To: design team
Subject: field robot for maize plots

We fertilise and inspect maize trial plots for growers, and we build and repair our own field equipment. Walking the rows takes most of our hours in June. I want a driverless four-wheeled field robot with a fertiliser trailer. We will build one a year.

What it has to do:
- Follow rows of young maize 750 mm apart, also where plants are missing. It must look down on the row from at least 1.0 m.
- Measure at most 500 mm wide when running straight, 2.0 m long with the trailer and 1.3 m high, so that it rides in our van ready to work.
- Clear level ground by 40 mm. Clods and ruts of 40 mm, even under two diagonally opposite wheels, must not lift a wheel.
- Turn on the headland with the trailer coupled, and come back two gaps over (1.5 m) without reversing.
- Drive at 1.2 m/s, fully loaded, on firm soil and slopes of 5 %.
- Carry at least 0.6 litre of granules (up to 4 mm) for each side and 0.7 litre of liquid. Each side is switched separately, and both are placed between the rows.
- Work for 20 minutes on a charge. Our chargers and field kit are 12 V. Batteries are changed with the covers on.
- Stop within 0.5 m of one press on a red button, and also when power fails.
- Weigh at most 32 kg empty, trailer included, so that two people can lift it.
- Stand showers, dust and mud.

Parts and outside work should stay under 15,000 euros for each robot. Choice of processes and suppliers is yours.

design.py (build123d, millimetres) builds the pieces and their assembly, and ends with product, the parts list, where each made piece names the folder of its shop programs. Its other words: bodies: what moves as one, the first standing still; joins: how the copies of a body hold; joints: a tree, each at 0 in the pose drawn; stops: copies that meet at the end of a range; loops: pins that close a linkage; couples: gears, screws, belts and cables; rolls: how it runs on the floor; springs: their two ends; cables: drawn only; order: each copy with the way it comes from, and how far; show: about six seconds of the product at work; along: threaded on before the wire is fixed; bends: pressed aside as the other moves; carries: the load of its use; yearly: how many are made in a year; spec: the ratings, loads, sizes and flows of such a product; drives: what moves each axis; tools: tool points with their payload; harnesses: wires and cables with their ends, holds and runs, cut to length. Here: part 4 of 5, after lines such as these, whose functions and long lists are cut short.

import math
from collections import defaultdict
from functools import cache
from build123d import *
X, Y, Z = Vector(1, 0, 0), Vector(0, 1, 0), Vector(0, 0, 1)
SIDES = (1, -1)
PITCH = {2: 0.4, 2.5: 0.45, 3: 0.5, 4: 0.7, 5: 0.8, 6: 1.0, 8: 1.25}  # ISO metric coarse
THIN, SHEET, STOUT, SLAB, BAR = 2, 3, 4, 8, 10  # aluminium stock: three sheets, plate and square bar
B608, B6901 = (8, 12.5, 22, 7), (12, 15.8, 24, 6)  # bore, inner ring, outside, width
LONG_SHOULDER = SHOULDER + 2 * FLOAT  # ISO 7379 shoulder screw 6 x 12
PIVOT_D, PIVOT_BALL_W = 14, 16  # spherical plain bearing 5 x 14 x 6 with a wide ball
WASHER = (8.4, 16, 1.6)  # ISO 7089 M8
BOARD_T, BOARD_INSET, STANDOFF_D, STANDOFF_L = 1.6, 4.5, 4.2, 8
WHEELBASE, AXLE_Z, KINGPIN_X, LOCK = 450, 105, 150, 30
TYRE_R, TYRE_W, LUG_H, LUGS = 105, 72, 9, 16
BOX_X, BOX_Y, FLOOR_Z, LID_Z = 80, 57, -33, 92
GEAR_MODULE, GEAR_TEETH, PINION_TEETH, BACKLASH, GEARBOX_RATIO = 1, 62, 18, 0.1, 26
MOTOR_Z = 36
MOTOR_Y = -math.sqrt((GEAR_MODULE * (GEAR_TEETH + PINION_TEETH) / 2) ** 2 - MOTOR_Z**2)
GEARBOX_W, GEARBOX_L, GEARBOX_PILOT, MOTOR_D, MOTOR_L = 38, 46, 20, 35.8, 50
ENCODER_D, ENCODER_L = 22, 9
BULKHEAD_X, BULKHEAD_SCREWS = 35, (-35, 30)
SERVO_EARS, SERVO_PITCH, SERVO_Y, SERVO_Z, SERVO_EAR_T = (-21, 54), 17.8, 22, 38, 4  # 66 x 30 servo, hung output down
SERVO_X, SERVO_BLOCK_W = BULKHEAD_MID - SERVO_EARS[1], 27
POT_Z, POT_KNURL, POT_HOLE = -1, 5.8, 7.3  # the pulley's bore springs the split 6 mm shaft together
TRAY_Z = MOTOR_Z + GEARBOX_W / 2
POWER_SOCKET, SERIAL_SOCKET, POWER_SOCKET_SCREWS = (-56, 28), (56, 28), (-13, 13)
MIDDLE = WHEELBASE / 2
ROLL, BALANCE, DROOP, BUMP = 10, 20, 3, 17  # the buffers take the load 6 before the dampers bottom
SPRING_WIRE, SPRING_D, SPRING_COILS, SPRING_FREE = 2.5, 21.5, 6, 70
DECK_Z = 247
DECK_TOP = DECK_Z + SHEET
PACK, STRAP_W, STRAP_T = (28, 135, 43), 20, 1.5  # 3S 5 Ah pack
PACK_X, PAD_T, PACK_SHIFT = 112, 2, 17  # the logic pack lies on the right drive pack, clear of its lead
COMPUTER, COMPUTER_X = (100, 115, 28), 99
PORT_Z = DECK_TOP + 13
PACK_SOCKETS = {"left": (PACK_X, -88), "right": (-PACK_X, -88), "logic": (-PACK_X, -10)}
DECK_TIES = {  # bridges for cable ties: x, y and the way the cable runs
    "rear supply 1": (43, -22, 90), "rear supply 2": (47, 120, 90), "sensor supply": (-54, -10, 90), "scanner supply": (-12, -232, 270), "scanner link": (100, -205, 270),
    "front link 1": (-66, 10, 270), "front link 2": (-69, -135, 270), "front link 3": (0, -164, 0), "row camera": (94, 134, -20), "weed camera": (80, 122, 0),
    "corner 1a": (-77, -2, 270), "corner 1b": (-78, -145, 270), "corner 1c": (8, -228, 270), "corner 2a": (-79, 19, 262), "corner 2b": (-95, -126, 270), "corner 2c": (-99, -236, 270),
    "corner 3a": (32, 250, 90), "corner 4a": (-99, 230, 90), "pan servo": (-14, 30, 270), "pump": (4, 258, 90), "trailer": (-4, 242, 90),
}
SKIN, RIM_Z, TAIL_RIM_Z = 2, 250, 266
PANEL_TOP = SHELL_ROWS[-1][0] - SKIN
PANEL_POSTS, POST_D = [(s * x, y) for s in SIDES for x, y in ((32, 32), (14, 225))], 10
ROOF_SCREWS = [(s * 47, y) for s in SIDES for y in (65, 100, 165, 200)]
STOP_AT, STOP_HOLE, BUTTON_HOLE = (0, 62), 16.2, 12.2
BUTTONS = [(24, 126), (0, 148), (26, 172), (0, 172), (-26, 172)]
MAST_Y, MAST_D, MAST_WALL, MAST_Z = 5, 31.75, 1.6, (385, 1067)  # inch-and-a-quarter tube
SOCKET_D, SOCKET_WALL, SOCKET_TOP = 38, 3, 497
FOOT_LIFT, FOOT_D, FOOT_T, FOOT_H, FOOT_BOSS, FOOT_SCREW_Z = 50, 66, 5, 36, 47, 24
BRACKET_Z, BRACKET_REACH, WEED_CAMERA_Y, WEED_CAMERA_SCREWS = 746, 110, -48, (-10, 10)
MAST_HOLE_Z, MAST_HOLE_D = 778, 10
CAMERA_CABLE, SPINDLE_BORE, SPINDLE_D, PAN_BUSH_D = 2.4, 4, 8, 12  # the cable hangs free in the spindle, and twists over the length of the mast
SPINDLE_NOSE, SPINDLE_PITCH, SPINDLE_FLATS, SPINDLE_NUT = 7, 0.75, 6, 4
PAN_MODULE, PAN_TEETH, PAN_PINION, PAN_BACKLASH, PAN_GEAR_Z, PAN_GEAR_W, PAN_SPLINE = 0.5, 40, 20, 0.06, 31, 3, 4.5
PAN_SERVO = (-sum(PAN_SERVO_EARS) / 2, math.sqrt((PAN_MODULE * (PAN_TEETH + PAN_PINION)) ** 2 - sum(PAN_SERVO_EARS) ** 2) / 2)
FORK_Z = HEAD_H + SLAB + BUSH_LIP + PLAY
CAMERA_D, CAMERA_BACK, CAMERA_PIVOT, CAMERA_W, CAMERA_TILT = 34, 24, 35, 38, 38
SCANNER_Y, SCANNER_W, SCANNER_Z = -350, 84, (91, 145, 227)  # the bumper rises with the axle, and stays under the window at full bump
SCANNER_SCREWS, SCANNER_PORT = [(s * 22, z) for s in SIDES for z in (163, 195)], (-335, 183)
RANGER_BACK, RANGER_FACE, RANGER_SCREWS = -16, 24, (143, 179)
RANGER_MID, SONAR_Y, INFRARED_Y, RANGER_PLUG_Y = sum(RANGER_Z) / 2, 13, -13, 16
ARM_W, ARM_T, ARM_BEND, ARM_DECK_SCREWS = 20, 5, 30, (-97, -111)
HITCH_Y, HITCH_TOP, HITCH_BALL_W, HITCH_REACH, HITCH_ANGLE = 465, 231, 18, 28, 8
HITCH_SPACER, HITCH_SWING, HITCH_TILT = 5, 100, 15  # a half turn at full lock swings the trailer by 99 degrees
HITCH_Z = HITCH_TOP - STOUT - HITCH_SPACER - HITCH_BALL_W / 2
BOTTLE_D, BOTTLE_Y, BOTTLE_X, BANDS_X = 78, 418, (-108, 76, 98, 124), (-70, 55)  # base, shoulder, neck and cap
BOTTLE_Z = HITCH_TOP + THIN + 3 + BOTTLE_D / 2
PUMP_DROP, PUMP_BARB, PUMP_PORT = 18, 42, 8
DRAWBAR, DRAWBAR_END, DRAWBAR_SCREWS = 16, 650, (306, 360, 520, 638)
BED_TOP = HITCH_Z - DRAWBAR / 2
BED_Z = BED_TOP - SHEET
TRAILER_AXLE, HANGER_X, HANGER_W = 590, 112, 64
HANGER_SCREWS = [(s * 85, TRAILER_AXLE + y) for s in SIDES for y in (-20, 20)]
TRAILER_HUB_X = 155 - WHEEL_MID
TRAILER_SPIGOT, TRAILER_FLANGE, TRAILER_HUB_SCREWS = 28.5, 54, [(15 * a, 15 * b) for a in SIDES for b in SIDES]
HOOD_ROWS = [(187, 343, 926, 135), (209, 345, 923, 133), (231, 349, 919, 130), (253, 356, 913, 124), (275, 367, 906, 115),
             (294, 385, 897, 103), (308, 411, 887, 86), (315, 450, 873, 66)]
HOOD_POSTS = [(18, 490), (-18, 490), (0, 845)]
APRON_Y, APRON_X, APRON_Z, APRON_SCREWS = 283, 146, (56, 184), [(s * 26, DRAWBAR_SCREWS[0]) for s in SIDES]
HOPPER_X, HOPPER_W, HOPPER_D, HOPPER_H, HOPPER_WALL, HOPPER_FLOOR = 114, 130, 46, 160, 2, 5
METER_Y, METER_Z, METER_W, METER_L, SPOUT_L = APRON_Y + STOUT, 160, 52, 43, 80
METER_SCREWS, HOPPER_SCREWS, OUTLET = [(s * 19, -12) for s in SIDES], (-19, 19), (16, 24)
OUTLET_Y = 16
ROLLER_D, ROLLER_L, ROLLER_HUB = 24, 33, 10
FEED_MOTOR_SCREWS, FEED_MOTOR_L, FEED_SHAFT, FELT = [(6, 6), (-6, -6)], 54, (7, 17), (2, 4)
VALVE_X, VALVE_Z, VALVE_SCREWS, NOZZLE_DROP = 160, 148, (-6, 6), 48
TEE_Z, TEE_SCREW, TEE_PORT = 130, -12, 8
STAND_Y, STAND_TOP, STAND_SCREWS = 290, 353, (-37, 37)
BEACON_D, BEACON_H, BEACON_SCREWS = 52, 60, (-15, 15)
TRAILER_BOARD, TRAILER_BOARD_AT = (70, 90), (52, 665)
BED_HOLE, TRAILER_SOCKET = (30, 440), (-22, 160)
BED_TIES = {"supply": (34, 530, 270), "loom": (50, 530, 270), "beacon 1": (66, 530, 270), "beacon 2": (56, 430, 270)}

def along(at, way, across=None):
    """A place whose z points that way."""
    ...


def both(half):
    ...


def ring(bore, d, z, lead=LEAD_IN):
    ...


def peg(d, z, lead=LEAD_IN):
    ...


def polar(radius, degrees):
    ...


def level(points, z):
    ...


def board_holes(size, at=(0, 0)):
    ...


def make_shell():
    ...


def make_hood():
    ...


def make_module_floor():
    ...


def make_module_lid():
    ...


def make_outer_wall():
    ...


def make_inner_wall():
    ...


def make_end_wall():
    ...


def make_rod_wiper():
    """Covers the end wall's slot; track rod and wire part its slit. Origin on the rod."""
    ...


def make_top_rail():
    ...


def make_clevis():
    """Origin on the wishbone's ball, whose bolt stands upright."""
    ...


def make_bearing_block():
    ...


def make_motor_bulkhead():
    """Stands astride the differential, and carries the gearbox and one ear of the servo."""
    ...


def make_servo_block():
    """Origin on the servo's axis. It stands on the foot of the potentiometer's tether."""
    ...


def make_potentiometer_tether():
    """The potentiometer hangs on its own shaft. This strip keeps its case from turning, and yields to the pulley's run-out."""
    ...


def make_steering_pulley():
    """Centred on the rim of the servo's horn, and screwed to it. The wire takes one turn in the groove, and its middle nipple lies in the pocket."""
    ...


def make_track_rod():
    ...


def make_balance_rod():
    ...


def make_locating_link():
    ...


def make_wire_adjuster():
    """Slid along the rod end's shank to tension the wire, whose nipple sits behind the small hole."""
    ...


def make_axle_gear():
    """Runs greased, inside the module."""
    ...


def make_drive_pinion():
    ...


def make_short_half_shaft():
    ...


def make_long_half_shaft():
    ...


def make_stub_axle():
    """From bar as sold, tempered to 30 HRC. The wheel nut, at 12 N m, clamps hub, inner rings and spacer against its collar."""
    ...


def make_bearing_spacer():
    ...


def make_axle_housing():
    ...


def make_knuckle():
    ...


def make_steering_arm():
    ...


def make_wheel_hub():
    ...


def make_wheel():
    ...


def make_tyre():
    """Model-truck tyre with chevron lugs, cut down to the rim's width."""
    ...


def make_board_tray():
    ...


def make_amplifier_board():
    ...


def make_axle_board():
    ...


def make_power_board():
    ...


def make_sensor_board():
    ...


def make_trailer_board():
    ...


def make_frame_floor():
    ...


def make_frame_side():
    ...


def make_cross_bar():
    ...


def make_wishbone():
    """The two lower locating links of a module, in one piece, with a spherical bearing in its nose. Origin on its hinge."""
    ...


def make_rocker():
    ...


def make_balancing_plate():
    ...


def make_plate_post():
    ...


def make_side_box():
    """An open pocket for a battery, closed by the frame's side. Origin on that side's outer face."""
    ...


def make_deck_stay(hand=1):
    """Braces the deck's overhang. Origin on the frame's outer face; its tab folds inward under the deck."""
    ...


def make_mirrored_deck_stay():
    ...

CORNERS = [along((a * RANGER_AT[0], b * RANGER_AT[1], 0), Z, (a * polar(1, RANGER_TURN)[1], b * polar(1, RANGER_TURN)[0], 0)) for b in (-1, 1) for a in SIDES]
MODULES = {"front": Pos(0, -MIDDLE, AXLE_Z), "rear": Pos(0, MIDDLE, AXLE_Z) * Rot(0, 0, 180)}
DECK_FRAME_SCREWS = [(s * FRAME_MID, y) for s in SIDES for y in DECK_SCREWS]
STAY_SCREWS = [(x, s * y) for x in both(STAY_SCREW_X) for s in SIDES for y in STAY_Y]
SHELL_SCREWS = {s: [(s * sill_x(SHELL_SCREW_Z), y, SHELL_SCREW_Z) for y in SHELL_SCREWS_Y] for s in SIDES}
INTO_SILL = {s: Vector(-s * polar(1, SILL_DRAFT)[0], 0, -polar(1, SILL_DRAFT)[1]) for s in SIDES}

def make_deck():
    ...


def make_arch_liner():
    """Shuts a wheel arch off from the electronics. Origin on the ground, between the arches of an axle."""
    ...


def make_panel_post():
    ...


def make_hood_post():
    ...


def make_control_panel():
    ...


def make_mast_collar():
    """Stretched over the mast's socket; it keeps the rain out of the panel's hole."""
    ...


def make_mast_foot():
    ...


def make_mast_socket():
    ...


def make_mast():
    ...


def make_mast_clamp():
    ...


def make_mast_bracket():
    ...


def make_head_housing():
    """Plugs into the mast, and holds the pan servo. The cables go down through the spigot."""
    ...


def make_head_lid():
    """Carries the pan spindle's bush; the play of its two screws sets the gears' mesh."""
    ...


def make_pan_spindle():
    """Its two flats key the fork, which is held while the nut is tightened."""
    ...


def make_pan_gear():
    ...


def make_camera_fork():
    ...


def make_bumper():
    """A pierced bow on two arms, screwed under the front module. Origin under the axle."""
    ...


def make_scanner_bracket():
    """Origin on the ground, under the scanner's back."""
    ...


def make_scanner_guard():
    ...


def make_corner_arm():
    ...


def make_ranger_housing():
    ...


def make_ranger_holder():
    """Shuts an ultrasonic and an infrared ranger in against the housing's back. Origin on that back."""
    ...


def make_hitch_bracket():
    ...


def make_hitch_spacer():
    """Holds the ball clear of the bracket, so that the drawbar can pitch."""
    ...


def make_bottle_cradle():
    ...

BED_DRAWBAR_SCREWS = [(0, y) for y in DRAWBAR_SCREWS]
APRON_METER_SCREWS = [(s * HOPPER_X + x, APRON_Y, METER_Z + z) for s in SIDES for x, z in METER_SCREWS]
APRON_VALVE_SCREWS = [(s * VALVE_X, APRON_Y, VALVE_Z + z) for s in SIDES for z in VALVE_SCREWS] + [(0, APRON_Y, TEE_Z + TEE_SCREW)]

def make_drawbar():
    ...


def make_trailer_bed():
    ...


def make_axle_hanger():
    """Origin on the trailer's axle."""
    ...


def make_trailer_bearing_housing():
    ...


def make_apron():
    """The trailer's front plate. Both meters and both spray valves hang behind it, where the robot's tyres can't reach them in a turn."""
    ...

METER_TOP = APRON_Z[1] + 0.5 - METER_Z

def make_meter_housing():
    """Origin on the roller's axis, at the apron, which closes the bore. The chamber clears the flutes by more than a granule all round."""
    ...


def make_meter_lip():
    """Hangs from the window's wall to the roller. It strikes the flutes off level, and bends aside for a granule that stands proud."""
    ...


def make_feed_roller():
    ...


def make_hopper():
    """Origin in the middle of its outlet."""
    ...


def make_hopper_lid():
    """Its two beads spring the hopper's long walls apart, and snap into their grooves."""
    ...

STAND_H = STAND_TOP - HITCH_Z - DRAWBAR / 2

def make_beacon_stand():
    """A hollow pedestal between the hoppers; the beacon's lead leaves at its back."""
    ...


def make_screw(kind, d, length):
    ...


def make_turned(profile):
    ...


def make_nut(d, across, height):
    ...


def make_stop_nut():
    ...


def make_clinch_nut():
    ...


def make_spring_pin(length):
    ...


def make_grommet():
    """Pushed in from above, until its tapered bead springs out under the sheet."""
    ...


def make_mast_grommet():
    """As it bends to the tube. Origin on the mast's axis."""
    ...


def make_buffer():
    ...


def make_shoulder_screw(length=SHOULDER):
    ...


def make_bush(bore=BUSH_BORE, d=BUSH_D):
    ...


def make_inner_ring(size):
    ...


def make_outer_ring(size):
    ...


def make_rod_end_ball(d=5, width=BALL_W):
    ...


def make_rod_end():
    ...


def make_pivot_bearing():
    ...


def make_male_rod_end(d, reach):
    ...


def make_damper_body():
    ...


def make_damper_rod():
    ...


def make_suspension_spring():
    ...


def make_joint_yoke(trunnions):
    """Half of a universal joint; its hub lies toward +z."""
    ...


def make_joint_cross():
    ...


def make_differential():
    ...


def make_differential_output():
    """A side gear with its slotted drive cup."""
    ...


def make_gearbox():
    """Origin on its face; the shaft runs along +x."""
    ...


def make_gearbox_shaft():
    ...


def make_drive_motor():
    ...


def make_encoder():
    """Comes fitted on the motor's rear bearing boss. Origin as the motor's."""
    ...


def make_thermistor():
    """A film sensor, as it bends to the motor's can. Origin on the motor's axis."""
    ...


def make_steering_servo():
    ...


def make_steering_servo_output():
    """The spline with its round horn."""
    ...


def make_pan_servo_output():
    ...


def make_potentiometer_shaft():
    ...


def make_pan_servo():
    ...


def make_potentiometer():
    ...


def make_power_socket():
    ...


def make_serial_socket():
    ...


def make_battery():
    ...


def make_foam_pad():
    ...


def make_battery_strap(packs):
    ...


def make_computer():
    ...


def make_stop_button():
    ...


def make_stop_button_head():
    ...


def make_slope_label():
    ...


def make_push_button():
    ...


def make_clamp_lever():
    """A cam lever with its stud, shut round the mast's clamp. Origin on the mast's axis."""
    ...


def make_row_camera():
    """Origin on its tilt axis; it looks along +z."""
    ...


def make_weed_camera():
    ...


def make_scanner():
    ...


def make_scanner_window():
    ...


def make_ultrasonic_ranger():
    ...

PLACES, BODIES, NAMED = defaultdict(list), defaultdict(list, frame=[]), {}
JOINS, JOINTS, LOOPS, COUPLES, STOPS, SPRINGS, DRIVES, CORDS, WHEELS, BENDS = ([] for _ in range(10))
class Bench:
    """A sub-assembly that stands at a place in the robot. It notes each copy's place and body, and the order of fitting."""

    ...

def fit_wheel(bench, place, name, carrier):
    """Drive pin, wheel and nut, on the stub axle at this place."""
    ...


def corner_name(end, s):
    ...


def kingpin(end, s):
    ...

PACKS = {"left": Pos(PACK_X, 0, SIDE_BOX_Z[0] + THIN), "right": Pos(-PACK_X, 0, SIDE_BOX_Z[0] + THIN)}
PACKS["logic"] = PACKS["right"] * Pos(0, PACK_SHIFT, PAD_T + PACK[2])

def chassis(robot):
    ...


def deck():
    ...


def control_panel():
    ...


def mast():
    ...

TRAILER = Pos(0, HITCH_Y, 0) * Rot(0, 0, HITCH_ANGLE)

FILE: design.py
def trailer():
    cart, top = Bench(TRAILER, "trailer"), HITCH_Z + DRAWBAR / 2
    cart.standoffs(cart.put("Trailer bed", Pos(0, 0, BED_Z)), board_holes(TRAILER_BOARD, TRAILER_BOARD_AT), BED_Z)
    cart.clinch_nuts("Trailer bed-1", level(APRON_SCREWS, BED_TOP), Z)
    cart.put("Grommet", Pos(*BED_HOLE, BED_Z), Z, 20)
    cart.put("Drawbar", Pos(0, 0, HITCH_Z))
    cart.screws("Button screw M4x16", level(BED_DRAWBAR_SCREWS[1:], BED_Z), Z)
    cart.step([cart.copy("Hitch rod end", along((0, 0, HITCH_Z), Z, Y)), cart.copy("Hitch ball", Pos(0, 0, HITCH_Z), "frame")], -Y, 40)
    cart.put("Axle hanger", Pos(0, TRAILER_AXLE, AXLE_Z), -Z, 40)
    cart.screws("Button screw M4x8", level(HANGER_SCREWS, BED_TOP), -Z)

    front = Bench(TRAILER, "trailer")
    front.put("Apron")
    NAMED["trailer socket"] = front.put("Serial socket", along((TRAILER_SOCKET[0], APRON_Y, TRAILER_SOCKET[1]), -Y), -Y, 30)
    front.put("Serial socket nut", along((TRAILER_SOCKET[0], METER_Y, TRAILER_SOCKET[1]), Y), Y, 30)
    front.put("Hose tee", Pos(0, METER_Y, TEE_Z), Y, 40)
    for s, hand in zip(SIDES, ("left", "right")):
        wheel, place = f"trailer {hand} wheel", TRAILER * along((s * TRAILER_HUB_X, TRAILER_AXLE, AXLE_Z), s * X, Y)
        hub = Bench(place, "trailer")
        hub.wheel_bearings(hub.put("Trailer bearing housing"), wheel)
        NAMED[wheel] = hub.put("Stub axle", side=-Z, travel=100, body=wheel)
        cart.fit(f"trailer {hand} hub", hub, s * X, 40)
        cart.screws("Button screw M4x10", [(s * (HANGER_X - STOUT), TRAILER_AXLE + y, AXLE_Z + z) for y, z in TRAILER_HUB_SCREWS], s * X)
        fit_wheel(cart, place, wheel, "trailer")

        roller = f"{hand} feed roller"
        meter, behind = Bench(TRAILER * Pos(s * HOPPER_X, METER_Y, METER_Z), "trailer"), along((0, METER_L, 0), -Y, X)
        housing = meter.put("Meter housing")
        for v in SIDES:
            meter.put("Meter lip", along((v * OUTLET[0] / 2, OUTLET_Y, 0), v * X, Z), Z, 30, glue=housing)
        meter.put("Felt ring", behind, Y, 10)
        motor, shaft = meter.step([meter.copy("Feed motor", behind), meter.copy("Feed motor shaft", behind, roller)], Y, 30)
        meter.screws("Cap screw M2x10", [(x, ROLLER_L + 4, z) for x, z in FEED_MOTOR_SCREWS], Y)
        meter.put("Roller hub", behind, -Y, 50, roller)
        meter.put("Feed roller", along((0, 0.5, 0), Y, X), -Y, 50, roller)
        meter.put("Hopper", Pos(0, OUTLET_Y, METER_TOP))
        meter.screws("Tapping screw 2.9x13", [(x, OUTLET_Y, METER_TOP + HOPPER_FLOOR) for x in HOPPER_SCREWS], -Z)
        meter.steps[-1]["travel"] = HOPPER_H + 30
        meter.put("Hopper lid", Pos(0, HOPPER_D / 2 - THIN, METER_TOP + HOPPER_H), Z, 30, snap=f"Hopper-{len(PLACES['Hopper'])}")
        front.fit(f"{hand} hopper", meter, Y, 60)
        front.step([front.copy("Spray valve", Pos(s * VALVE_X, METER_Y, VALVE_Z)), front.copy("Nozzle", Pos(s * VALVE_X, METER_Y + 11, VALVE_Z - NOZZLE_DROP))], Y, 60)
        meter.joint(roller, "hinge", "trailer", roller, (0, 0, 0), Y)
        DRIVES.append({"joint": roller, "by": [motor, shaft], "rated": 0.25, "peak": 0.6, "speed": 450})
    front.screws("Tapping screw 2.9x13", APRON_METER_SCREWS, Y)
    front.screws("Button screw M3x10", APRON_VALVE_SCREWS, Y)
    cart.fit("dosing unit", front, -Z, 200)
    cart.screws("Button screw M4x10", level(APRON_SCREWS, BED_Z - STOUT), Z)
    cart.screws("Button screw M4x16", level(BED_DRAWBAR_SCREWS[:1], BED_Z - STOUT), Z)

    beacon = Bench(TRAILER * Pos(0, STAND_Y, top), "trailer")
    beacon.put("Beacon stand")
    beacon.step([beacon.copy("Beacon", Pos(0, 0, STAND_H)), beacon.copy("Beacon lens", Pos(0, 0, STAND_H + 12))], Z, 30)
    beacon.screws("Button screw M3x8", [(x, 0, STAND_H - 3) for x in BEACON_SCREWS], Z)
    beacon.steps[-1]["travel"] = STAND_H + 30
    cart.fit("beacon", beacon, Z, 200)
    cart.screws("Cap screw M4x16", [(0, STAND_Y + y, top + 7) for y in STAND_SCREWS], -Z)
    cart.board("Trailer board", TRAILER_BOARD, TRAILER_BOARD_AT, BED_Z)
    cart.step([cart.copy("Hood post", Pos(x, y, BED_TOP)) for x, y in HOOD_POSTS], Z, 50)
    cart.screws("Button screw M4x12", level(HOOD_POSTS, BED_Z), Z)
    cart.joint("hitch", "ball", "frame", "trailer", (0, 0, HITCH_Z), Z, range={"turn": [swing - HITCH_ANGLE for swing in both(HITCH_SWING)], "tilt": both(HITCH_TILT), "lean": both(HITCH_TILT)})
    return cart


def whole_robot():
    robot = Bench()
    chassis(robot)
    robot.fit("deck", deck(), Z, 250)
    robot.screws("Button screw M4x12", level(DECK_FRAME_SCREWS, DECK_TOP), -Z)
    robot.screws("Button screw M4x8", level(STAY_SCREWS, DECK_TOP), -Z)
    for end in MODULES:
        for s in SIDES:
            fit_wheel(robot, kingpin(end, s), f"{corner_name(end, s)} wheel", f"{corner_name(end, s)} knuckle")
    robot.fit("control panel", control_panel(), Z, 200)
    robot.screws("Black screw M4x12", level(PANEL_POSTS, PANEL_TOP), -Z)
    robot.put("Mast collar", Pos(0, MAST_Y, PANEL_TOP), glue="Control panel-1")
    robot.put("Mast clamp", Pos(0, MAST_Y, SOCKET_TOP - SLAB - 1), Z, 30, clamp="Mast socket-1")
    robot.fit("mast", mast())
    JOINS.append(["Mast socket-1", "Mast-1", "clamp"])
    robot.put("Clamp lever", Pos(0, MAST_Y, SOCKET_TOP - SLAB / 2 - 1), X, 30)
    robot.fit("trailer", trailer(), Y)
    robot.put("Hitch spacer", Pos(0, HITCH_Y, HITCH_Z + HITCH_BALL_W / 2), X, 60)
    robot.screws("Cap screw M8x40", [(0, HITCH_Y, HITCH_TOP)], -Z)
    robot.put("Hitch nut", along((0, HITCH_Y, HITCH_Z - HITCH_BALL_W / 2), -Z), -Z, 30)

    robot.steps.append({"put": [robot.copy("Shell")], "path": [[0, 0, 200], [0, -90, 0], [0, 0, 800]]})  # its window passes over the mast
    for s in SIDES:
        robot.screws("Black screw M4x8", SHELL_SCREWS[s], INTO_SILL[s])
    robot.screws("Black screw M3x6", level(ROOF_SCREWS, PANEL_TOP + SKIN), -Z)
    cover, roof = Bench(TRAILER, "trailer"), HOOD_ROWS[-1][0]
    cover.put("Hood", travel=250)
    cover.screws("Button screw M4x12", level(HOOD_POSTS[:2], roof), -Z)
    cover.put("Hood knob", Pos(*HOOD_POSTS[2], roof))
    return robot.steps + cover.steps


def driven(turns):
    """The robot after so many turns of its wheels along the row, dosing as it goes."""
    return {"roll": turns * 2 * math.pi * TYRE_R} | dict.fromkeys(("front drive", "rear drive", "left feed roller", "right feed roller"), turns * 360)


ORDER = whole_robot()


# ---------------------------------------------------------------- Wiring

BRIDGE_NETS = "+12V GND LOW_A LOW_B HIGH_A HIGH_B CURRENT"
COM_NETS = "DOWN UP FRONT_DOWN FRONT_UP REAR_DOWN REAR_UP TRAILER_DOWN TRAILER_UP GND"
SIGNAL_COLOURS = ["white", "yellow", "green", "blue", "orange", "violet", "grey", "brown"]
CORE_COLOURS = ["brown", "white", "blue", "black", "grey", "pink", "red"]
HEAVY, LIGHT, FINE, PAIR = "AWG16 silicone", "AWG22", "AWG26", ("2x0.25 cable", 4.2)
SERIAL_PINS = (2, 4, 3)  # on M8 and M12 plugs, pin 1 is the supply, 3 its return, and 2 and 4 carry signals
HARNESSES = []
FREE_LENGTHS = {  # from each end or hold to the next, in the order of the runs
    "Module supply": [95], "Motor leads": [43, 43], "Bridge link": [33], "Servo lead": [50], "Potentiometer lead": [180, 62], "Encoder lead": [137, 50, 110, 40], "Module link": [110],
    "Drive battery lead": [120], "Drive socket lead": [125], "Logic battery lead": [75], "Logic socket lead": [160], "Front axle supply": [195], "Rear axle supply": [148, 146, 143], "Stop circuit and main switch": [150, 85, 150, 175],
    "Computer supply": [90], "Sensor board supply": [150, 120], "Scanner supply": [120, 225], "Scanner link": [145, 230], "Serial ports": [75],
    "Front axle link": [96, 148, 88, 125], "Rear axle link": [130], "Buttons": [55, 55, 45, 55],
    "Corner 1 rangers": [123, 146, 150, 246, 11, 50, 50], "Corner 2 rangers": [124, 147, 113, 214, 11, 50, 50], "Corner 3 rangers": [130, 212, 11, 50, 50], "Corner 4 rangers": [140, 220, 11, 50, 50],
    "Row camera cable": [1055, 95], "Weed camera cable": [700, 60], "Pan servo lead": [64, 860], "Pump lead": [135, 278], "Trailer cable": [130, 305, 235, 130],
    "Suction hose": [265], "Pressure hose": [340, 170], "Trailer supply": [125, 285], "Beacon lead": [125, 102, 275], "Dosing loom": [130, 136, 125, 165, 80, 195, 230, 80], "Valve hose": [220],
}


class Harness:
    """One harness. Its points are given in the coordinates of a place."""

    def __init__(self, name, place=Location(), after=None):
        self.bench, self.lengths = Bench(place), iter(FREE_LENGTHS.get(name.split(",")[0], ()))
        self.words = defaultdict(list, name=name, ends={}, holds={}, **{"after": after} if after else {})
        HARNESSES.append(self.words)

    def board(self, board, ref, **more):
        self.words["ends"][key := f"{board.split()[0].lower()} {ref}"] = {"board": board, "ref": ref, **more}
        return key

    def end(self, key, on, by, at, out, row, **more):
        self.words["ends"][key] = {"on": on, "by": by, "at": self.bench.point(at), "out": self.bench.way(out), "row": self.bench.way(row), **more}
        return key

    def hold(self, at, way, **how):
        self.words["holds"][key := f"hold {len(self.words['holds']) + 1}"] = {"at": self.bench.point(at), "along": self.bench.way(way), **how}
        return key

    def tie(self, name, d):
        """A cable tie round a bridge of the deck or of the trailer's bed."""
        (x, y, turn), top, sheet = (DECK_TIES[name], DECK_TOP, "Deck-1") if name in DECK_TIES else (BED_TIES[name], BED_TOP, "Trailer bed-1")
        return self.hold((x, y, top + d / 2 + 0.3), polar(1, turn), tie=sheet)

    def run(self, *stops, **more):
        via = []
        for k, stop in enumerate(stops, 1):
            via += [self.bench.point(stop)] if not isinstance(stop, str) else [stop] if k == len(stops) else [stop, next(self.lengths, 0)]
        self.words["runs"].append({"via": via, **more})
        return stops[0], stops[-1]

    def wires(self, ends, nets, size, amps, first=1, pins=None):
        for k, net in enumerate(nets.split()):
            colour = "black" if net == "GND" else "red" if "+" in net or size == HEAVY else SIGNAL_COLOURS[(first + k) % 8]
            self.words["wires"].append([net, f"{ends[0]}.{first + k}", f"{ends[1]}.{pins[k] if pins else k + 1}", f"{size} {colour}", amps])

    def cable(self, ends, kind, d, nets="", amps=0.1, first=1, pins=range(1, 8)):
        cores = [[net, str(first + k), str(pin), CORE_COLOURS[pin - 1], amps] for k, (net, pin) in enumerate(zip(nets.split(), pins))]
        self.words["cables"].append({"kind": kind, "d": d, "from": ends[0], "to": ends[1], **({"cores": cores} if cores else {})})


def wire_module(end):
    amplifier, controller = NAMED[f"{end} amplifier"], NAMED[f"{end} controller"]
    new = lambda name: Harness(f"{name}, {end}", MODULES[end], controller)

    h = new("Module supply")
    socket = h.end("socket", NAMED[f"{end} power"], "solder", (*POWER_SOCKET, LID_Z - 6), -Z, Y, pitch=7.2)
    h.wires(h.run(h.board(amplifier, "J1"), (-44, 22, 62), (-50, 44, 56), (-62, 44, 58), (-59, 31, 68), socket), "+BATT GND", HEAVY, 7.6, pins=(2, 1))
    h = new("Motor leads")
    for k, s in enumerate(SIDES, 1):
        tag = h.end(f"tag {k}", NAMED[f"{end} motor"], "solder", (BULKHEAD_X - GEARBOX_L - MOTOR_L - 1, MOTOR_Y + s * 13, MOTOR_Z + 1), (-0.5, 0, 0.866), Y)
        h.wires(h.run(h.board(amplifier, "J2"), (-66, MOTOR_Y + s * 7, 60), tag), f"MOTOR_{'AB'[k - 1]}", HEAVY, 7, k)
    h = new("Bridge link")
    h.wires(h.run(h.board(amplifier, "J3"), (4.5, -27, 85), h.board(controller, "J1")), BRIDGE_NETS, FINE, 1)
    h = new("Servo lead")
    servo = h.end("servo", NAMED[f"{end} servo"], "lead", (SERVO_X + 49.5, SERVO_Y, SERVO_Z + 39), X, Y)
    h.wires(h.run(h.board(controller, "J2"), (35, 1, 86), (42, 11, 85), (43, 20, 79), servo), "SERVO +6V GND", LIGHT, 1.5)
    h = new("Potentiometer lead")
    lugs = h.end("lugs", NAMED[f"{end} potentiometer"], "solder", (SERVO_X, SERVO_Y + 14, POT_Z - 2.2), Y, X, pitch=5)
    taped = h.hold((28, 46, FLOOR_Z + 1.5), -X, by="tape", on=NAMED[f"{end} floor"])
    h.wires(h.run(h.board(controller, "J3"), (46, 2, 80), (50, 12, 70), (68, 14, 56), (69, 20, 30), (69, 21, -20), (62, 40, -29), (46, 46, -31), taped, (-2, 48, -28), (-13, 46, -14), lugs, dressed=True), "+5V ANGLE GND", FINE, 0.01)
    h = new("Encoder lead")
    behind = BULKHEAD_X - GEARBOX_L
    encoder = h.end("encoder", NAMED[f"{end} encoder"], "lead", (behind - MOTOR_L - 2, MOTOR_Y, MOTOR_Z - ENCODER_D / 2), -Z, Y)
    thermistor = h.end("thermistor", NAMED[f"{end} thermistor"], "lead", (behind - MOTOR_L / 2 + 5, MOTOR_Y - MOTOR_D / 2 - 0.8, MOTOR_Z), X, Z)
    under_tray = lambda x: h.hold((x, -46, TRAY_Z - 2), -X, by="tape", on=NAMED[f"{end} tray"])
    start, fork = h.run(h.board(controller, "J5"), (66, -25, 84), (66, 7, 76), (66, 7, 50), (65, -38, 50), under_tray(50), under_tray(0), dressed=True)
    h.run(fork, (-35, -44, 36), (-56, -30, 12), (-63, -19, 13), encoder)
    h.run(fork, (-15, -44, 48), thermistor)
    h.wires((start, encoder), "+5V GND PHASE_A PHASE_B", FINE, 0.02)
    h.wires((start, thermistor), "HEAT GND", FINE, 0.01, 5)
    h = new("Module link")
    socket = h.end("socket", NAMED[f"{end} serial"], "lead", (*SERIAL_SOCKET, LID_Z - 7), -Z, X)
    h.wires(h.run(h.board(controller, "J4"), (56, 2, 82), (57, 11, 66), (58, 20, 44), (57, 30, 62), socket), "DOWN UP GND", FINE, 0.01, pins=SERIAL_PINS)


def wire_supply():
    power, sensors, top = "Power board-1", "Sensor board-1", AXLE_Z + LID_Z + SHEET
    for name, ref, net, amps, over in (("right", "J1", "FRONT", 7.6, (-80, -91, 314)), ("left", "J2", "REAR", 9.4, (80, -91, 314)), ("logic", "J5", "LOGIC", 2.2, (-70, -50, 316))):
        kind, at, inlet = "Logic" if name == "logic" else "Drive", PACK_SOCKETS[name], NAMED[f"{name} battery socket"]
        h = Harness(f"{kind} battery lead, {name}")
        pack = h.end("pack", NAMED[f"{name} battery"], "lead", PACKS[name].position + (0, 8 - PACK[1] / 2, PAD_T + PACK[2]), Z, Y)
        plug = h.end("plug", inlet, "XT60", (*at, DECK_Z - 4), -Z, Y, keyed="any pack will do")
        h.wires(h.run(plug, pack), f"GND {net}_PACK", HEAVY, amps)
        h = Harness(f"{kind} socket lead, {name}")
        socket = h.end("socket", inlet, "solder", (*at, DECK_Z + 9), Z, Y, pitch=7.2)
        h.wires(h.run(h.board(power, ref, keyed="by its lead's length"), over, (*at, 285), socket), f"GND {net}_PACK", HEAVY, amps)

    h = Harness("Front axle supply")
    plug = h.end("module", NAMED["front power"], "XT60", (POWER_SOCKET[0], POWER_SOCKET[1] - MIDDLE, top + 4), Z, Y)
    h.wires(h.run(h.board(power, "J3", keyed="by its lead's length"), (-45, -130, 316), (-52, -175, 305), (-56, -196, 255), plug), "GND FRONT", HEAVY, 7.6)
    h = Harness("Rear axle supply")
    plug = h.end("module", NAMED["rear power"], "XT60", (-POWER_SOCKET[0], MIDDLE - POWER_SOCKET[1], top + 4), Z, -Y)
    way = (38, -95, 312), (32, -70, 300), (38, -52, 264), h.tie("rear supply 1", 5.8), h.tie("rear supply 2", 5.8), (50, 155, 266), (54, 180, 280), (56, 197, 255)
    h.wires(h.run(h.board(power, "J4", keyed="by its lead's length"), *way, plug), "GND REAR", HEAVY, 7.6)

    h = Harness("Stop circuit and main switch")
    start, fork = h.run(h.board(power, "J6"), (-14, -62, 290), (-42, -25, 282), (-44, 18, 284), h.hold((PANEL_POSTS[2][0] - POST_D / 2 - 2.8, PANEL_POSTS[2][1], 305), Z, tie="Panel post-3"))
    h.run(fork, (-34, 44, 324), (-14, 58, 314), h.end("stop", "Stop button-1", "solder", (*STOP_AT, PANEL_TOP - 30), -Z, Y, pitch=6))
    h.run(fork, (-38, 48, 332), (-20, 90, 326), (12, 118, 322), h.end("switch", "Main switch-1", "solder", (*BUTTONS[0], PANEL_TOP - 20), -Z, X, pitch=5))
    h.run(fork, (-40, 50, 336), (-32, 100, 330), (-12, 140, 324), h.end("reset", "Push button-1", "solder", (*BUTTONS[1], PANEL_TOP - 20), -Z, X, pitch=5))
    h.wires((start, "switch"), "LOGIC_FUSED +12V", LIGHT, 2.2)
    h.wires((start, "stop"), "+12V READY", LIGHT, 0.2, 3)
    h.wires((start, "reset"), "READY RUN", LIGHT, 0.2, 5)
    h = Harness("Computer supply")
    jack = h.end("computer", "Computer-1", "barrel", (72, -COMPUTER[1] / 2, PORT_Z), -Y, X)
    h.wires(h.run(h.board(power, "J7"), (52, -74, 286), (72, -82, 290), (74, -94, 275), jack), "+12V GND", LIGHT, 0.9)
    h = Harness("Sensor board supply")
    h.wires(h.run(h.board(power, "J8"), (-14, -82, 300), (-38, -56, 296), (-52, -38, 262), h.tie("sensor supply", 5), (-52, 40, 262), (-44, 62, 286), h.board(sensors, "J1")), "+12V GND TOOLS GND RUN", LIGHT, 1.8)
    h = Harness("Scanner supply")
    plug = h.end("scanner", "Laser scanner-1", "M12 4", (-SCANNER_W / 2, *SCANNER_PORT), -X, Y)
    way = (-12, -168, 292), (-12, -198, 262), h.tie("scanner supply", 4.5), (-25, -270, 258), (-58, -294, 270), (-80, -308, DECK_Z), (-100, -326, 218), (-102, -334, 195)
    h.cable(h.run(h.board(power, "J9"), *way, plug), *PAIR, "+12V GND", 0.7, pins=(1, 3))


def wire_signals():
    sensors, top, back = "Sensor board-1", AXLE_Z + LID_Z + SHEET + 9, COMPUTER[1] / 2
    h = Harness("Scanner link")
    way = (128, -104, 258), (104, -124, 253), (100, -160, 253), h.tie("scanner link", 4.5), (92, -255, 264), (80, -285, 272), (78, -308, DECK_Z), (100, -330, 221), (105, -335, 197)
    h.cable(h.run(h.end("computer", "Computer-1", "RJ45", (136, -back, PORT_Z), -Y, X), *way, h.end("scanner", "Laser scanner-1", "M12 4", (SCANNER_W / 2, *SCANNER_PORT), X, Y, keyed="D-coded")), "Cat6 slim cable", 3.8)
    h = Harness("Serial ports")
    h.wires(h.run(h.board(sensors, "J2"), (44, 94, 282), (62, 82, 272), h.end("computer", "Computer-1", "JST PH 9", (66, back, PORT_Z), Y, X)), COM_NETS, FINE, 0.01)
    h = Harness("Front axle link")
    way = (-58, 60, 284), (-68, 35, 260), h.tie("front link 1", 3.5), h.tie("front link 2", 3.5), (-58, -159, 252), (-35, -164, 252), h.tie("front link 3", 3.5), (30, -168, 264), (48, -184, 284), (56, -196, 265)
    plug = h.end("module", NAMED["front serial"], "M8 4", (SERIAL_SOCKET[0], SERIAL_SOCKET[1] - MIDDLE, top), Z, X)
    h.cable(h.run(h.board(sensors, "J3", keyed="by its lead's length"), *way, plug), "3x0.14 flex cable", 3.5, "FRONT_DOWN FRONT_UP GND", 0.01, pins=SERIAL_PINS)
    h = Harness("Rear axle link")
    plug = h.end("module", NAMED["rear serial"], "M8 4", (-SERIAL_SOCKET[0], MIDDLE - SERIAL_SOCKET[1], top), Z, X)
    h.cable(h.run(h.board(sensors, "J4", keyed="by its lead's length"), (-54, 160, 298), (-55, 188, 296), plug), "3x0.14 flex cable", 3.5, "REAR_DOWN REAR_UP GND", 0.01, pins=SERIAL_PINS)

    h = Harness("Buttons")
    start, fork = h.run(h.board(sensors, "J8"), h.hold((0, 158, 308), Z))
    for k, (x, y) in enumerate(BUTTONS[2:], 1):
        h.run(fork, h.end(f"button {k}", f"Push button-{k + 1}", "solder", (x, y, PANEL_TOP - 20), -Z, X, pitch=5))
        h.wires((start, f"button {k}"), f"KEY_{k} GND", FINE, 0.01, 2 * k - 1)

    for k, place in enumerate(CORNERS, 1):
        h, (a, b) = Harness(f"Corner {k} rangers"), (math.copysign(1, v) for v in tuple(place.position)[:2])
        tie = lambda n: h.tie(f"corner {k}{n}", 4.7)
        way = (lambda: ((-72, 80, 284), (-73, 45, 262), (-73, 20, 258), tie("a"), tie("b"), (-66, -170, 253), (-20, -172, 253), (4, -195, 253), tie("c"), (30, -262, 256)),
               lambda: ((-78, 106, 284), (-84, 70, 262), tie("a"), tie("b"), (-99, -180, 253), tie("c")),
               lambda: ((22, 162, 284), (26, 200, 280), (30, 228, 258), tie("a")),
               lambda: ((-78, 136, 284), (-97, 165, 260), tie("a")))[k - 1]()
        down_arm = lambda z: (place * Pos(RANGER_BACK - THIN - ARM_T - 2.6, 0, z)).position
        start, fork = h.board(sensors, f"J1{k}", keyed="by its lead's length"), h.end("fork", f"Corner arm-{k}", "strip", down_arm(196), -Z, X, along=[0, 0, -1])
        over = (a * 64, b * 288, 264) if a > 0 else (a * 72, b * 280, 266)
        h.run(start, *way, over, (a * 82, b * 303, DECK_Z), (a * 105, b * 314, 232), (place * Pos(-45, 0, 233)).position, h.hold(down_arm(207), -Z, tie=f"Corner arm-{k}"), fork)
        h.cable((start, fork), "7x0.14 cable", 4.7, f"+5V SDA SCL GND RANGE_{k} GND +5V", 0.04)
        h.bench = Bench(place)
        for s, key, on, nets, first in ((1, "sonar", "Ultrasonic", "+5V SDA SCL GND", 1), (-1, "infrared", "Infrared", f"RANGE_{k} GND +5V", 5)):
            plug = h.end(key, f"{on} ranger-{k}", f"JST PH {len(nets.split())}", (RANGER_BACK, s * RANGER_PLUG_Y, RANGER_MID), -X, Z)
            h.wires(h.run(fork, (-30, s * 8, 182), (-32, s * 15, 168), plug), nets, FINE, 0.04, first)


def wire_mast():
    usb, back, head = ("4x0.05 screened flex cable", CAMERA_CABLE, "VBUS D- D+ GND", 0.25), COMPUTER[1] / 2, MAST_Z[1]
    h = Harness("Row camera cable")
    camera = h.end("camera", "Row camera-1", "lead", (0, MAST_Y, head + FORK_Z + CAMERA_PIVOT - CAMERA_D / 2 / polar(1, CAMERA_TILT)[0]), -Z, X)
    way = (0, MAST_Y, head + PAN_GEAR_Z), (0, MAST_Y - 2, head), (4, MAST_Y + 4, 800), (4, MAST_Y + 4, 305), (14, 34, 276), (30, 76, 296), (54, 122, 278), h.tie("row camera", 3), (118, 116, 257)
    h.cable(h.run(camera, *way, h.end("computer", "Computer-1", "JST PH 4", (122, back, PORT_Z), Y, X, fitted_in_place=True)), *usb)
    h = Harness("Weed camera cable")
    camera = h.end("camera", "Weed camera-1", "JST SH 4", (0, MAST_Y + WEED_CAMERA_Y + 13, MAST_HOLE_Z), Y, X, fitted_in_place=True)
    way = (0, MAST_Y - 14, MAST_HOLE_Z - 1), (3, MAST_Y - 2, MAST_HOLE_Z - 25), (5, MAST_Y - 3, 305), (19, 30, 270), (36, 70, 290), (56, 110, 276), h.tie("weed camera", 3), (102, 110, 258)
    h.cable(h.run(camera, *way, h.end("computer", "Computer-1", "USB-A", (102, back, PORT_Z), Y, X)), *usb)
    h = Harness("Pan servo lead")
    servo = h.end("servo", "Pan servo-1", "lead", (PAN_SERVO[0] - 11, MAST_Y + PAN_SERVO[1] - 6.1, head + 10), -Y, X)
    way = (-16, 60, 282), h.tie("pan servo", 2.4), (-8, 10, 268), (-6, MAST_Y + 2, 305), (-6, MAST_Y + 2, 800), (-5, MAST_Y - 4, head)
    h.wires(h.run(h.board("Sensor board-1", "J7"), *way, servo), "PAN +5V GND", FINE, 0.4)


def wire_tools():
    hose, behind = ("white PU hose 6x4", 6), lambda *at: (TRAILER * Pos(at)).position
    forward, across, barb = behind(0, -1, 0) - behind(0, 0, 0), behind(1, 0, 0) - behind(0, 0, 0), HITCH_TOP - STOUT - PUMP_DROP
    under_drawbar = lambda x, d: h.hold(behind(x, 130, BED_TOP - d / 2 - 0.3), -forward, tie="Drawbar-1")
    h = Harness("Pump lead")
    way = (5, 164, 282), (4, 195, 256), h.tie("pump", 4.2), (-15, 292, 256), (-58, 306, 270), (-79, 309, DECK_Z), (-80, 326, 222), (-74, 364, 212), (-66, 408, barb)
    h.cable(h.run(h.board("Sensor board-1", "J6"), *way, h.end("pump", "Pump-1", "lead", (-45, BOTTLE_Y, barb), -X, Z)), *PAIR, "TOOLS PUMP", 0.5)
    h = Harness("Trailer cable")
    way = (-7, 170, 294), (-4, 205, 260), h.tie("trailer", 4.6), (-25, 280, 259), (-58, 294, 272), (-77, 301, DECK_Z), (-74, 330, 198), (-76, 392, 188)
    way += h.hold((-32, BOTTLE_Y, barb - 14.6), X, tie="Pump-1"), (2, 432, 182), (4, HITCH_Y, 170), behind(-4, 60, 180), under_drawbar(-4, 4.6), behind(-14, 200, 180)
    plug = h.end("trailer", NAMED["trailer socket"], "M8 4", behind(TRAILER_SOCKET[0], APRON_Y - 9, TRAILER_SOCKET[1]), forward, across)
    h.cable(h.run(h.board("Sensor board-1", "J5"), *way, plug), "4x0.25 robot cable", 4.6, "TOOLS GND TRAILER_DOWN TRAILER_UP", 1.3, pins=(1, 3, 2, 4))
    h = Harness("Suction hose")
    cap = h.end("cap", "Bottle cap-1", "fitting", (BOTTLE_X[3] + 8, BOTTLE_Y, BOTTLE_Z), X, Y)
    h.cable(h.run(cap, (178, 420, 258), (196, 422, 224), (165, 420, 198), (100, 412, barb), h.end("pump", "Pump-1", "fitting", (PUMP_BARB, BOTTLE_Y - PUMP_PORT, barb), X, Y)), *hose)
    h = Harness("Pressure hose")
    pump = h.end("pump", "Pump-1", "fitting", (PUMP_BARB, BOTTLE_Y + PUMP_PORT, barb), X, Y)
    h.cable(h.run(pump, (78, 426, 190), (60, 440, 150), (10, HITCH_Y, 150), behind(4, 70, 182), under_drawbar(4, 6), behind(2, 205, 165), h.end("tee", "Hose tee-1", "fitting", behind(0, APRON_Y - 10, TEE_Z), forward, across)), *hose)

    board, (x, y) = "Trailer board-1", BED_HOLE
    h = Harness("Trailer supply", TRAILER, board)
    socket = h.end("socket", NAMED["trailer socket"], "solder", (TRAILER_SOCKET[0], APRON_Y + 10, TRAILER_SOCKET[1]), Y, X, pitch=1.7)
    h.cable(h.run(h.board(board, "J1"), (34, 610, 242), (34, 578, 220), h.tie("supply", 4.8), (31, 485, 216), (x - 4, y + 16, 226), (x - 5.5, y - 1, BED_Z), (15, 400, 170), socket), "4x0.25 cable", 4.8, "+12V GND DOWN UP", 1.3, pins=(1, 3, 2, 4))
    h = Harness("Beacon lead", TRAILER, board)
    way = (71, 610, 242), (68, 578, 220), h.tie("beacon 1", 4.2), h.tie("beacon 2", 4.2), (30, 375, 209), (16, 346, 215), (8, 334, 236), (0, STAND_Y + 26, 241), (0, STAND_Y, 270)
    h.cable(h.run(h.board(board, "J3"), *way, h.end("beacon", "Beacon-1", "lead", (0, STAND_Y, STAND_TOP), -Z, X)), *PAIR, "+12V BEACON", 0.2)
    h = Harness("Dosing loom", TRAILER, board)
    start, fork = h.run(h.board(board, "J2"), (53, 608, 246), (51, 576, 224), h.tie("loom", 10.1), (47, 488, 220), (x + 9, y + 20, 230), h.hold((x + 3, y + 1, 185), -Z))
    for k, s, hand in ((1, 1, "LEFT"), (2, -1, "RIGHT")):
        motor = h.end(f"motor {k}", f"Feed motor-{k}", "solder", (s * HOPPER_X, METER_Y + METER_L + FEED_MOTOR_L, METER_Z), Y, X, pitch=8)
        valve = h.end(f"valve {k}", f"Spray valve-{k}", "solder", (s * VALVE_X, METER_Y + 22, VALVE_Z + 10), Y, X, pitch=5)
        h.run(fork, (x + s * 25, y - 6, 160), (s * 100, 417, 158), motor)
        h.run(fork, (x + s * 25, y + 6, 156), (s * 112, 428, 154), h.hold((s * (HOPPER_X + 13), 374, METER_Z), -Y, tie=f"Feed motor-{k}"), valve)
        h.cable((start, motor), *PAIR, f"+12V {hand}_FEED", 0.3, 2 * k - 1)
        h.cable((start, valve), *PAIR, f"+12V {hand}_SPRAY", 0.25, 2 * k + 3)
    for k, s, hand in ((1, 1, "left"), (2, -1, "right")):
        h = Harness(f"Valve hose, {hand}", TRAILER, board)
        tee, valve = h.end("tee", "Hose tee-1", "fitting", (s * TEE_PORT, METER_Y + 22, TEE_Z), Y, X), h.end("valve", f"Spray valve-{k}", "fitting", (s * VALVE_X, METER_Y + 28, VALVE_Z), Y, X)
        h.cable(h.run(tee, (s * 35, METER_Y + 66, TEE_Z), (s * 132, METER_Y + 70, TEE_Z + 6), valve), *hose)


for axle_end in MODULES:
    wire_module(axle_end)
wire_supply()
wire_signals()
wire_mast()
wire_tools()


def copies(name, piece):
    return [place * piece for place in PLACES[name]]


def made(folder, material, finish="aluminium"):
    return {"folder": folder, "material": material, "finish": finish}


def bought(name, material, finish, grams, threads=None, **more):
    return {"bought": name, "material": material, "finish": finish, "grams": grams, **({"threads": threads} if threads else {}), **more}


def tapped(d, points, way, depth, pitch=None):
    return [{"male": False, "d": d, "pitch": pitch or PITCH[d], "from": Vector(p), "to": Vector(p) + way * depth} for p in points]


def threaded(d, start, way, length, pitch=None):
    return [{**tapped(d, [start], way, length, pitch)[0], "male": True}]


BLUE = "#27479a paint"
ROD_END = "female rod end M5 with wide ball, bore 5, 5.3 kN"
PIVOT_BEARING = "spherical plain bearing 5 x 14 x 6, PTFE-lined, ball 16 wide, 12 kN"
HITCH_END = "male rod end M8 with wide ball, bore 8, 10 kN"
DAMPER = f"model-car coil-over damper, stroke {DROOP + BUMP}, compression spring {SPRING_WIRE} x {SPRING_D}, {SPRING_COILS} coils, free length {SPRING_FREE}, 9.7 N/mm"
UNIVERSAL_JOINT = "universal joint DIN 808, 8 x 16 x 40"
DIFFERENTIAL = "model-car centre differential, sealed bevel gearbox with two drive cups"
GEAR_MOTOR = f"brushed 540 motor 12 V 7 A, 15000 rpm, with 38 mm planetary gearbox {GEARBOX_RATIO}:1 and magnetic encoder of 16 pulses a turn"
BIG_SERVO = "quarter-scale model servo 66 x 30 x 58, 6 V, 2.4 N m, 200 degrees, with round aluminium horn"
SMALL_SERVO = "metal-geared model servo 23 x 12, 5 V, 0.18 N m, 180 degrees, 4.8 mm spline"
POTENTIOMETER = "conductive-plastic potentiometer 10k linear, 300 degrees, split knurled 6 mm shaft, bush M7"
STOP_BUTTON = "emergency stop button 16 mm, 24 mm head, twist release, 1 NC"
ROW_CAMERA = "USB camera 720p in a 34 mm barrel, 5 V"
WEED_CAMERA = "USB box camera 640 x 480, 5 V"
SCANNER = "laser scanner 270 degrees, 20 m, Ethernet, 10 to 30 V, 8 W"
SPRAY_VALVE = "solenoid valve 12 V 3 W, normally shut, with flat-fan nozzle and union for hose 6x4"
FEED_MOTOR = "planetary gear motor 22 mm, 12 V, 90 rpm, 0.25 N m, M2 face"
BEACON = "amber LED beacon 52 mm, 12 V 2 W"

if __name__ == "__main__":
    assembly = Compound(children=[
        *copies("Shell", make_shell()),  # Shell
        *copies("Hood", make_hood()),  # Hood
        *copies("Module floor", make_module_floor()),  # Module floor
        *copies("Module lid", make_module_lid()),  # Module lid
        *copies("Outer wall", make_outer_wall()),  # Outer wall
        *copies("Inner wall", make_inner_wall()),  # Inner wall
        *copies("End wall", make_end_wall()),  # End wall
        *copies("Top rail", make_top_rail()),  # Top rail
        *copies("Clevis", make_clevis()),  # Clevis
        *copies("Bearing block", make_bearing_block()),  # Bearing block
        *copies("Motor bulkhead", make_motor_bulkhead()),  # Motor bulkhead
        *copies("Servo block", make_servo_block()),  # Servo block
        *copies("Steering pulley", make_steering_pulley()),  # Steering pulley
        *copies("Wire adjuster", make_wire_adjuster()),  # Wire adjuster
        *copies("Axle housing", make_axle_housing()),  # Axle housing
        *copies("Knuckle", make_knuckle()),  # Knuckle
        *copies("Steering arm", make_steering_arm()),  # Steering arm
        *copies("Wheel hub", make_wheel_hub()),  # Wheel hub
        *copies("Frame floor", make_frame_floor()),  # Frame floor
        *copies("Frame side", make_frame_side()),  # Frame side
        *copies("Cross bar", make_cross_bar()),  # Cross bar
        *copies("Wishbone", make_wishbone()),  # Wishbone
        *copies("Rocker", make_rocker()),  # Rocker
        *copies("Balancing plate", make_balancing_plate()),  # Balancing plate
        *copies("Plate post", make_plate_post()),  # Plate post
        *copies("Panel post", make_panel_post()),  # Panel post
        *copies("Hood post", make_hood_post()),  # Hood post
        *copies("Mast foot", make_mast_foot()),  # Mast foot
        *copies("Mast socket", make_mast_socket()),  # Mast socket
        *copies("Mast", make_mast()),  # Mast
        *copies("Mast bracket", make_mast_bracket()),  # Mast bracket
        *copies("Bumper", make_bumper()),  # Bumper
        *copies("Scanner guard", make_scanner_guard()),  # Scanner guard
        *copies("Drawbar", make_drawbar()),  # Drawbar
        *copies("Trailer bearing housing", make_trailer_bearing_housing()),  # Trailer bearing housing
        *copies("Board tray", make_board_tray()),  # Board tray
        *copies("Side box", make_side_box()),  # Side box
        *copies("Deck stay", make_deck_stay()),  # Deck stay
        *copies("Mirrored deck stay", make_mirrored_deck_stay()),  # Mirrored deck stay
        *copies("Deck", make_deck()),  # Deck
        *copies("Camera fork", make_camera_fork()),  # Camera fork
        *copies("Scanner bracket", make_scanner_bracket()),  # Scanner bracket
        *copies("Corner arm", make_corner_arm()),  # Corner arm
        *copies("Ranger housing", make_ranger_housing()),  # Ranger housing

        *copies("Hitch bracket", make_hitch_bracket()),  # Hitch bracket
        *copies("Bottle cradle", make_bottle_cradle()),  # Bottle cradle
        *copies("Trailer bed", make_trailer_bed()),  # Trailer bed
        *copies("Axle hanger", make_axle_hanger()),  # Axle hanger
        *copies("Apron", make_apron()),  # Apron
        *copies("Control panel", make_control_panel()),  # Control panel
        *copies("Mast clamp", make_mast_clamp()),  # Mast clamp
        *copies("Wheel", make_wheel()),  # Wheel
        *copies("Pan gear", make_pan_gear()),  # Pan gear
        *copies("Head lid", make_head_lid()),  # Head lid
        *copies("Track rod", make_track_rod()),  # Track rod
        *copies("Balance rod", make_balance_rod()),  # Balance rod
        *copies("Locating link", make_locating_link()),  # Locating link
        *copies("Short half shaft", make_short_half_shaft()),  # Short half shaft
        *copies("Long half shaft", make_long_half_shaft()),  # Long half shaft
        *copies("Stub axle", make_stub_axle()),  # Stub axle
        *copies("Pan spindle", make_pan_spindle()),  # Pan spindle
        *copies("Axle gear", make_axle_gear()),  # Axle gear
        *copies("Drive pinion", make_drive_pinion()),  # Drive pinion
        *copies("Head housing", make_head_housing()),  # Head housing
        *copies("Ranger holder", make_ranger_holder()),  # Ranger holder
        *copies("Meter housing", make_meter_housing()),  # Meter housing
        *copies("Feed roller", make_feed_roller()),  # Feed roller
        *copies("Beacon stand", make_beacon_stand()),  # Beacon stand
        *copies("Hopper", make_hopper()),  # Hopper
        *copies("Hopper lid", make_hopper_lid()),  # Hopper lid
        *copies("Arch liner", make_arch_liner()),  # Arch liner
        *copies("Bearing spacer", make_bearing_spacer()),  # Bearing spacer
        *copies("Hitch spacer", make_hitch_spacer()),  # Hitch spacer
        *copies("Potentiometer tether", make_potentiometer_tether()),  # Potentiometer tether
        *copies("Rod wiper", make_rod_wiper()),  # Rod wiper
        *copies("Meter lip", make_meter_lip()),  # Meter lip
        *copies("Mast collar", make_mast_collar()),  # Mast collar
        *copies("Amplifier board", make_amplifier_board()),  # Amplifier board
        *copies("Axle board", make_axle_board()),  # Axle board
        *copies("Power board", make_power_board()),  # Power board
        *copies("Sensor board", make_sensor_board()),  # Sensor board
        *copies("Trailer board", make_trailer_board()),  # Trailer board
        *copies("Button screw M3x6", make_screw("Button", 3, 6)),  # Button screw M3x6
        *copies("Button screw M3x8", make_screw("Button", 3, 8)),  # Button screw M3x8
        *copies("Button screw M3x10", make_screw("Button", 3, 10)),  # Button screw M3x10
        *copies("Button screw M3x16", make_screw("Button", 3, 16)),  # Button screw M3x16
        *copies("Button screw M4x8", make_screw("Button", 4, 8)),  # Button screw M4x8
        *copies("Button screw M4x10", make_screw("Button", 4, 10)),  # Button screw M4x10
        *copies("Button screw M4x12", make_screw("Button", 4, 12)),  # Button screw M4x12
        *copies("Button screw M4x6", make_screw("Button", 4, 6)),  # Button screw M4x6
        *copies("Button screw M4x16", make_screw("Button", 4, 16)),  # Button screw M4x16
        *copies("Button screw M5x12", make_screw("Button", 5, 12)),  # Button screw M5x12
        *copies("Button screw M8x12", make_screw("Button", 8, 12)),  # Button screw M8x12
        *copies("Cap screw M2x10", make_screw("Cap", 2, 10)),  # Cap screw M2x10
        *copies("Cap screw M3x12", make_screw("Cap", 3, 12)),  # Cap screw M3x12
        *copies("Cap screw M4x12", make_screw("Cap", 4, 12)),  # Cap screw M4x12
        *copies("Cap screw M4x16", make_screw("Cap", 4, 16)),  # Cap screw M4x16
        *copies("Cap screw M4x20", make_screw("Cap", 4, 20)),  # Cap screw M4x20
        *copies("Cap screw M5x20", make_screw("Cap", 5, 20)),  # Cap screw M5x20
        *copies("Cap screw M5x30", make_screw("Cap", 5, 30)),  # Cap screw M5x30
        *copies("Cap screw M8x40", make_screw("Cap", 8, 40)),  # Cap screw M8x40
        *copies("Hexagon screw M5x20", make_screw("Hexagon", 5, 20)),  # Hexagon screw M5x20
        *copies("Set screw M3x5", make_screw("Set", 3, 5)),  # Set screw M3x5
        *copies("Black screw M3x6", make_screw("Button", 3, 6)),  # Black screw M3x6
        *copies("Black screw M4x8", make_screw("Button", 4, 8)),  # Black screw M4x8
        *copies("Black screw M4x12", make_screw("Button", 4, 12)),  # Black screw M4x12
        *copies("Tapping screw 2.2x9.5", make_screw("Tapping", 2.2, 9.5)),  # Tapping screw 2.2x9.5
        *copies("Tapping screw 2.9x9.5", make_screw("Tapping", 2.9, 9.5)),  # Tapping screw 2.9x9.5
        *copies("Tapping screw 2.9x13", make_screw("Tapping", 2.9, 13)),  # Tapping screw 2.9x13
        *copies("Tapping screw 2.9x16", make_screw("Tapping", 2.9, 16)),  # Tapping screw 2.9x16
        *copies("Wheel nut", make_stop_nut()),  # Wheel nut
        *copies("Wheel washer", make_turned(ring(*WASHER[:2], (0, WASHER[2]), 0.1))),  # Wheel washer
        *copies("Hitch nut", make_stop_nut()),  # Hitch nut
        *copies("Clinch nut", make_clinch_nut()),  # Clinch nut
        *copies("Board standoff", make_turned(ring(3, STANDOFF_D, (0, STANDOFF_L), 0.05))),  # Board standoff
        *copies("Bearing 608 inner ring", make_inner_ring(B608)),  # Bearing 608 inner ring
        *copies("Bearing 608 outer ring", make_outer_ring(B608)),  # Bearing 608 outer ring
        *copies("Bearing 6901 inner ring", make_inner_ring(B6901)),  # Bearing 6901 inner ring
        *copies("Bearing 6901 outer ring", make_outer_ring(B6901)),  # Bearing 6901 outer ring
        *copies("Pin 3x8", make_spring_pin(8)),  # Pin 3x8
        *copies("Pin 3x12", make_spring_pin(12)),  # Pin 3x12
        *copies("Pin 3x16", make_spring_pin(16)),  # Pin 3x16
        *copies("Pin 3x20", make_spring_pin(20)),  # Pin 3x20
        *copies("Grommet", make_grommet()),  # Grommet
        *copies("Mast grommet", make_mast_grommet()),  # Mast grommet
        *copies("Buffer", make_buffer()),  # Buffer
        *copies("Mast standoff", make_nut(4, 7, FOOT_LIFT)),  # Mast standoff
        *copies("Shoulder screw", make_shoulder_screw()),  # Shoulder screw
        *copies("Long shoulder screw", make_shoulder_screw(LONG_SHOULDER)),  # Long shoulder screw
        *copies("Bush", make_bush()),  # Bush
        *copies("Pan bush", make_bush(SPINDLE_D, PAN_BUSH_D)),  # Pan bush
        *copies("Clamp lever", make_clamp_lever()),  # Clamp lever
        *copies("Rod end", make_rod_end()),  # Rod end
        *copies("Rod end ball", make_rod_end_ball()),  # Rod end ball
        *copies("Pivot bearing", make_pivot_bearing()),  # Pivot bearing
        *copies("Pivot ball", make_rod_end_ball(5, PIVOT_BALL_W)),  # Pivot ball
        *copies("Hitch rod end", make_male_rod_end(8, HITCH_REACH)),  # Hitch rod end
        *copies("Hitch ball", make_rod_end_ball(8, HITCH_BALL_W)),  # Hitch ball
        *copies("Damper body", make_damper_body()),  # Damper body
        *copies("Damper rod", make_damper_rod()),  # Damper rod
        *copies("Damper spring", make_suspension_spring()),  # Damper spring
        *copies("Damper ball", make_rod_end_ball()),  # Damper ball
        *copies("Inner yoke", make_joint_yoke(X)),  # Inner yoke
        *copies("Outer yoke", make_joint_yoke(Y)),  # Outer yoke
        *copies("Joint cross", make_joint_cross()),  # Joint cross
        *copies("Differential", make_differential()),  # Differential
        *copies("Differential output", make_differential_output()),  # Differential output
        *copies("Gearbox", make_gearbox()),  # Gearbox
        *copies("Gearbox shaft", make_gearbox_shaft()),  # Gearbox shaft
        *copies("Drive motor", make_drive_motor()),  # Drive motor
        *copies("Encoder", make_encoder()),  # Encoder
        *copies("Thermistor", make_thermistor()),  # Thermistor
        *copies("Steering servo", make_steering_servo()),  # Steering servo
        *copies("Steering servo output", make_steering_servo_output()),  # Steering servo output
        *copies("Pan servo", make_pan_servo()),  # Pan servo
        *copies("Pan servo output", make_pan_servo_output()),  # Pan servo output
        *copies("Potentiometer", make_potentiometer()),  # Potentiometer
        *copies("Potentiometer shaft", make_potentiometer_shaft()),  # Potentiometer shaft
        *copies("Potentiometer nut", make_nut(7, 10, 2)),  # Potentiometer nut
        *copies("Tyre", make_tyre()),  # Tyre
        *copies("Power socket", make_power_socket()),  # Power socket
        *copies("Serial socket", make_serial_socket()),  # Serial socket
        *copies("Serial socket nut", make_nut(8, 11, 2.5)),  # Serial socket nut
        *copies("Battery", make_battery()),  # Battery
        *copies("Foam pad", make_foam_pad()),  # Foam pad
        *copies("Short strap", make_battery_strap(1)),  # Short strap
        *copies("Long strap", make_battery_strap(2)),  # Long strap
        *copies("Computer", make_computer()),  # Computer
        *copies("Stop button", make_stop_button()),  # Stop button
        *copies("Stop button head", make_stop_button_head()),  # Stop button head
        *copies("Stop button nut", make_nut(16, 19, 4)),  # Stop button nut
        *copies("Push button", make_push_button()),  # Push button
        *copies("Main switch", make_push_button()),  # Main switch
        *copies("Spindle nut", make_nut(SPINDLE_NOSE, 10, SPINDLE_NUT)),  # Spindle nut
        *copies("Push button nut", make_nut(12, 14, 3)),  # Push button nut
        *copies("Slope label", make_slope_label()),  # Slope label
        *copies("Row camera", make_row_camera()),  # Row camera
        *copies("Row camera hood", make_turned(ring(CAMERA_D - 8, CAMERA_D + 1, (22, 32), 1))),  # Row camera hood
        *copies("Weed camera", make_weed_camera()),  # Weed camera
        *copies("Weed camera lens", make_turned(peg(15, (0, 8), 1.5))),  # Weed camera lens
        *copies("Laser scanner", make_scanner()),  # Laser scanner
        *copies("Scanner window", make_scanner_window()),  # Scanner window
        *copies("Ultrasonic ranger", make_ultrasonic_ranger()),  # Ultrasonic ranger
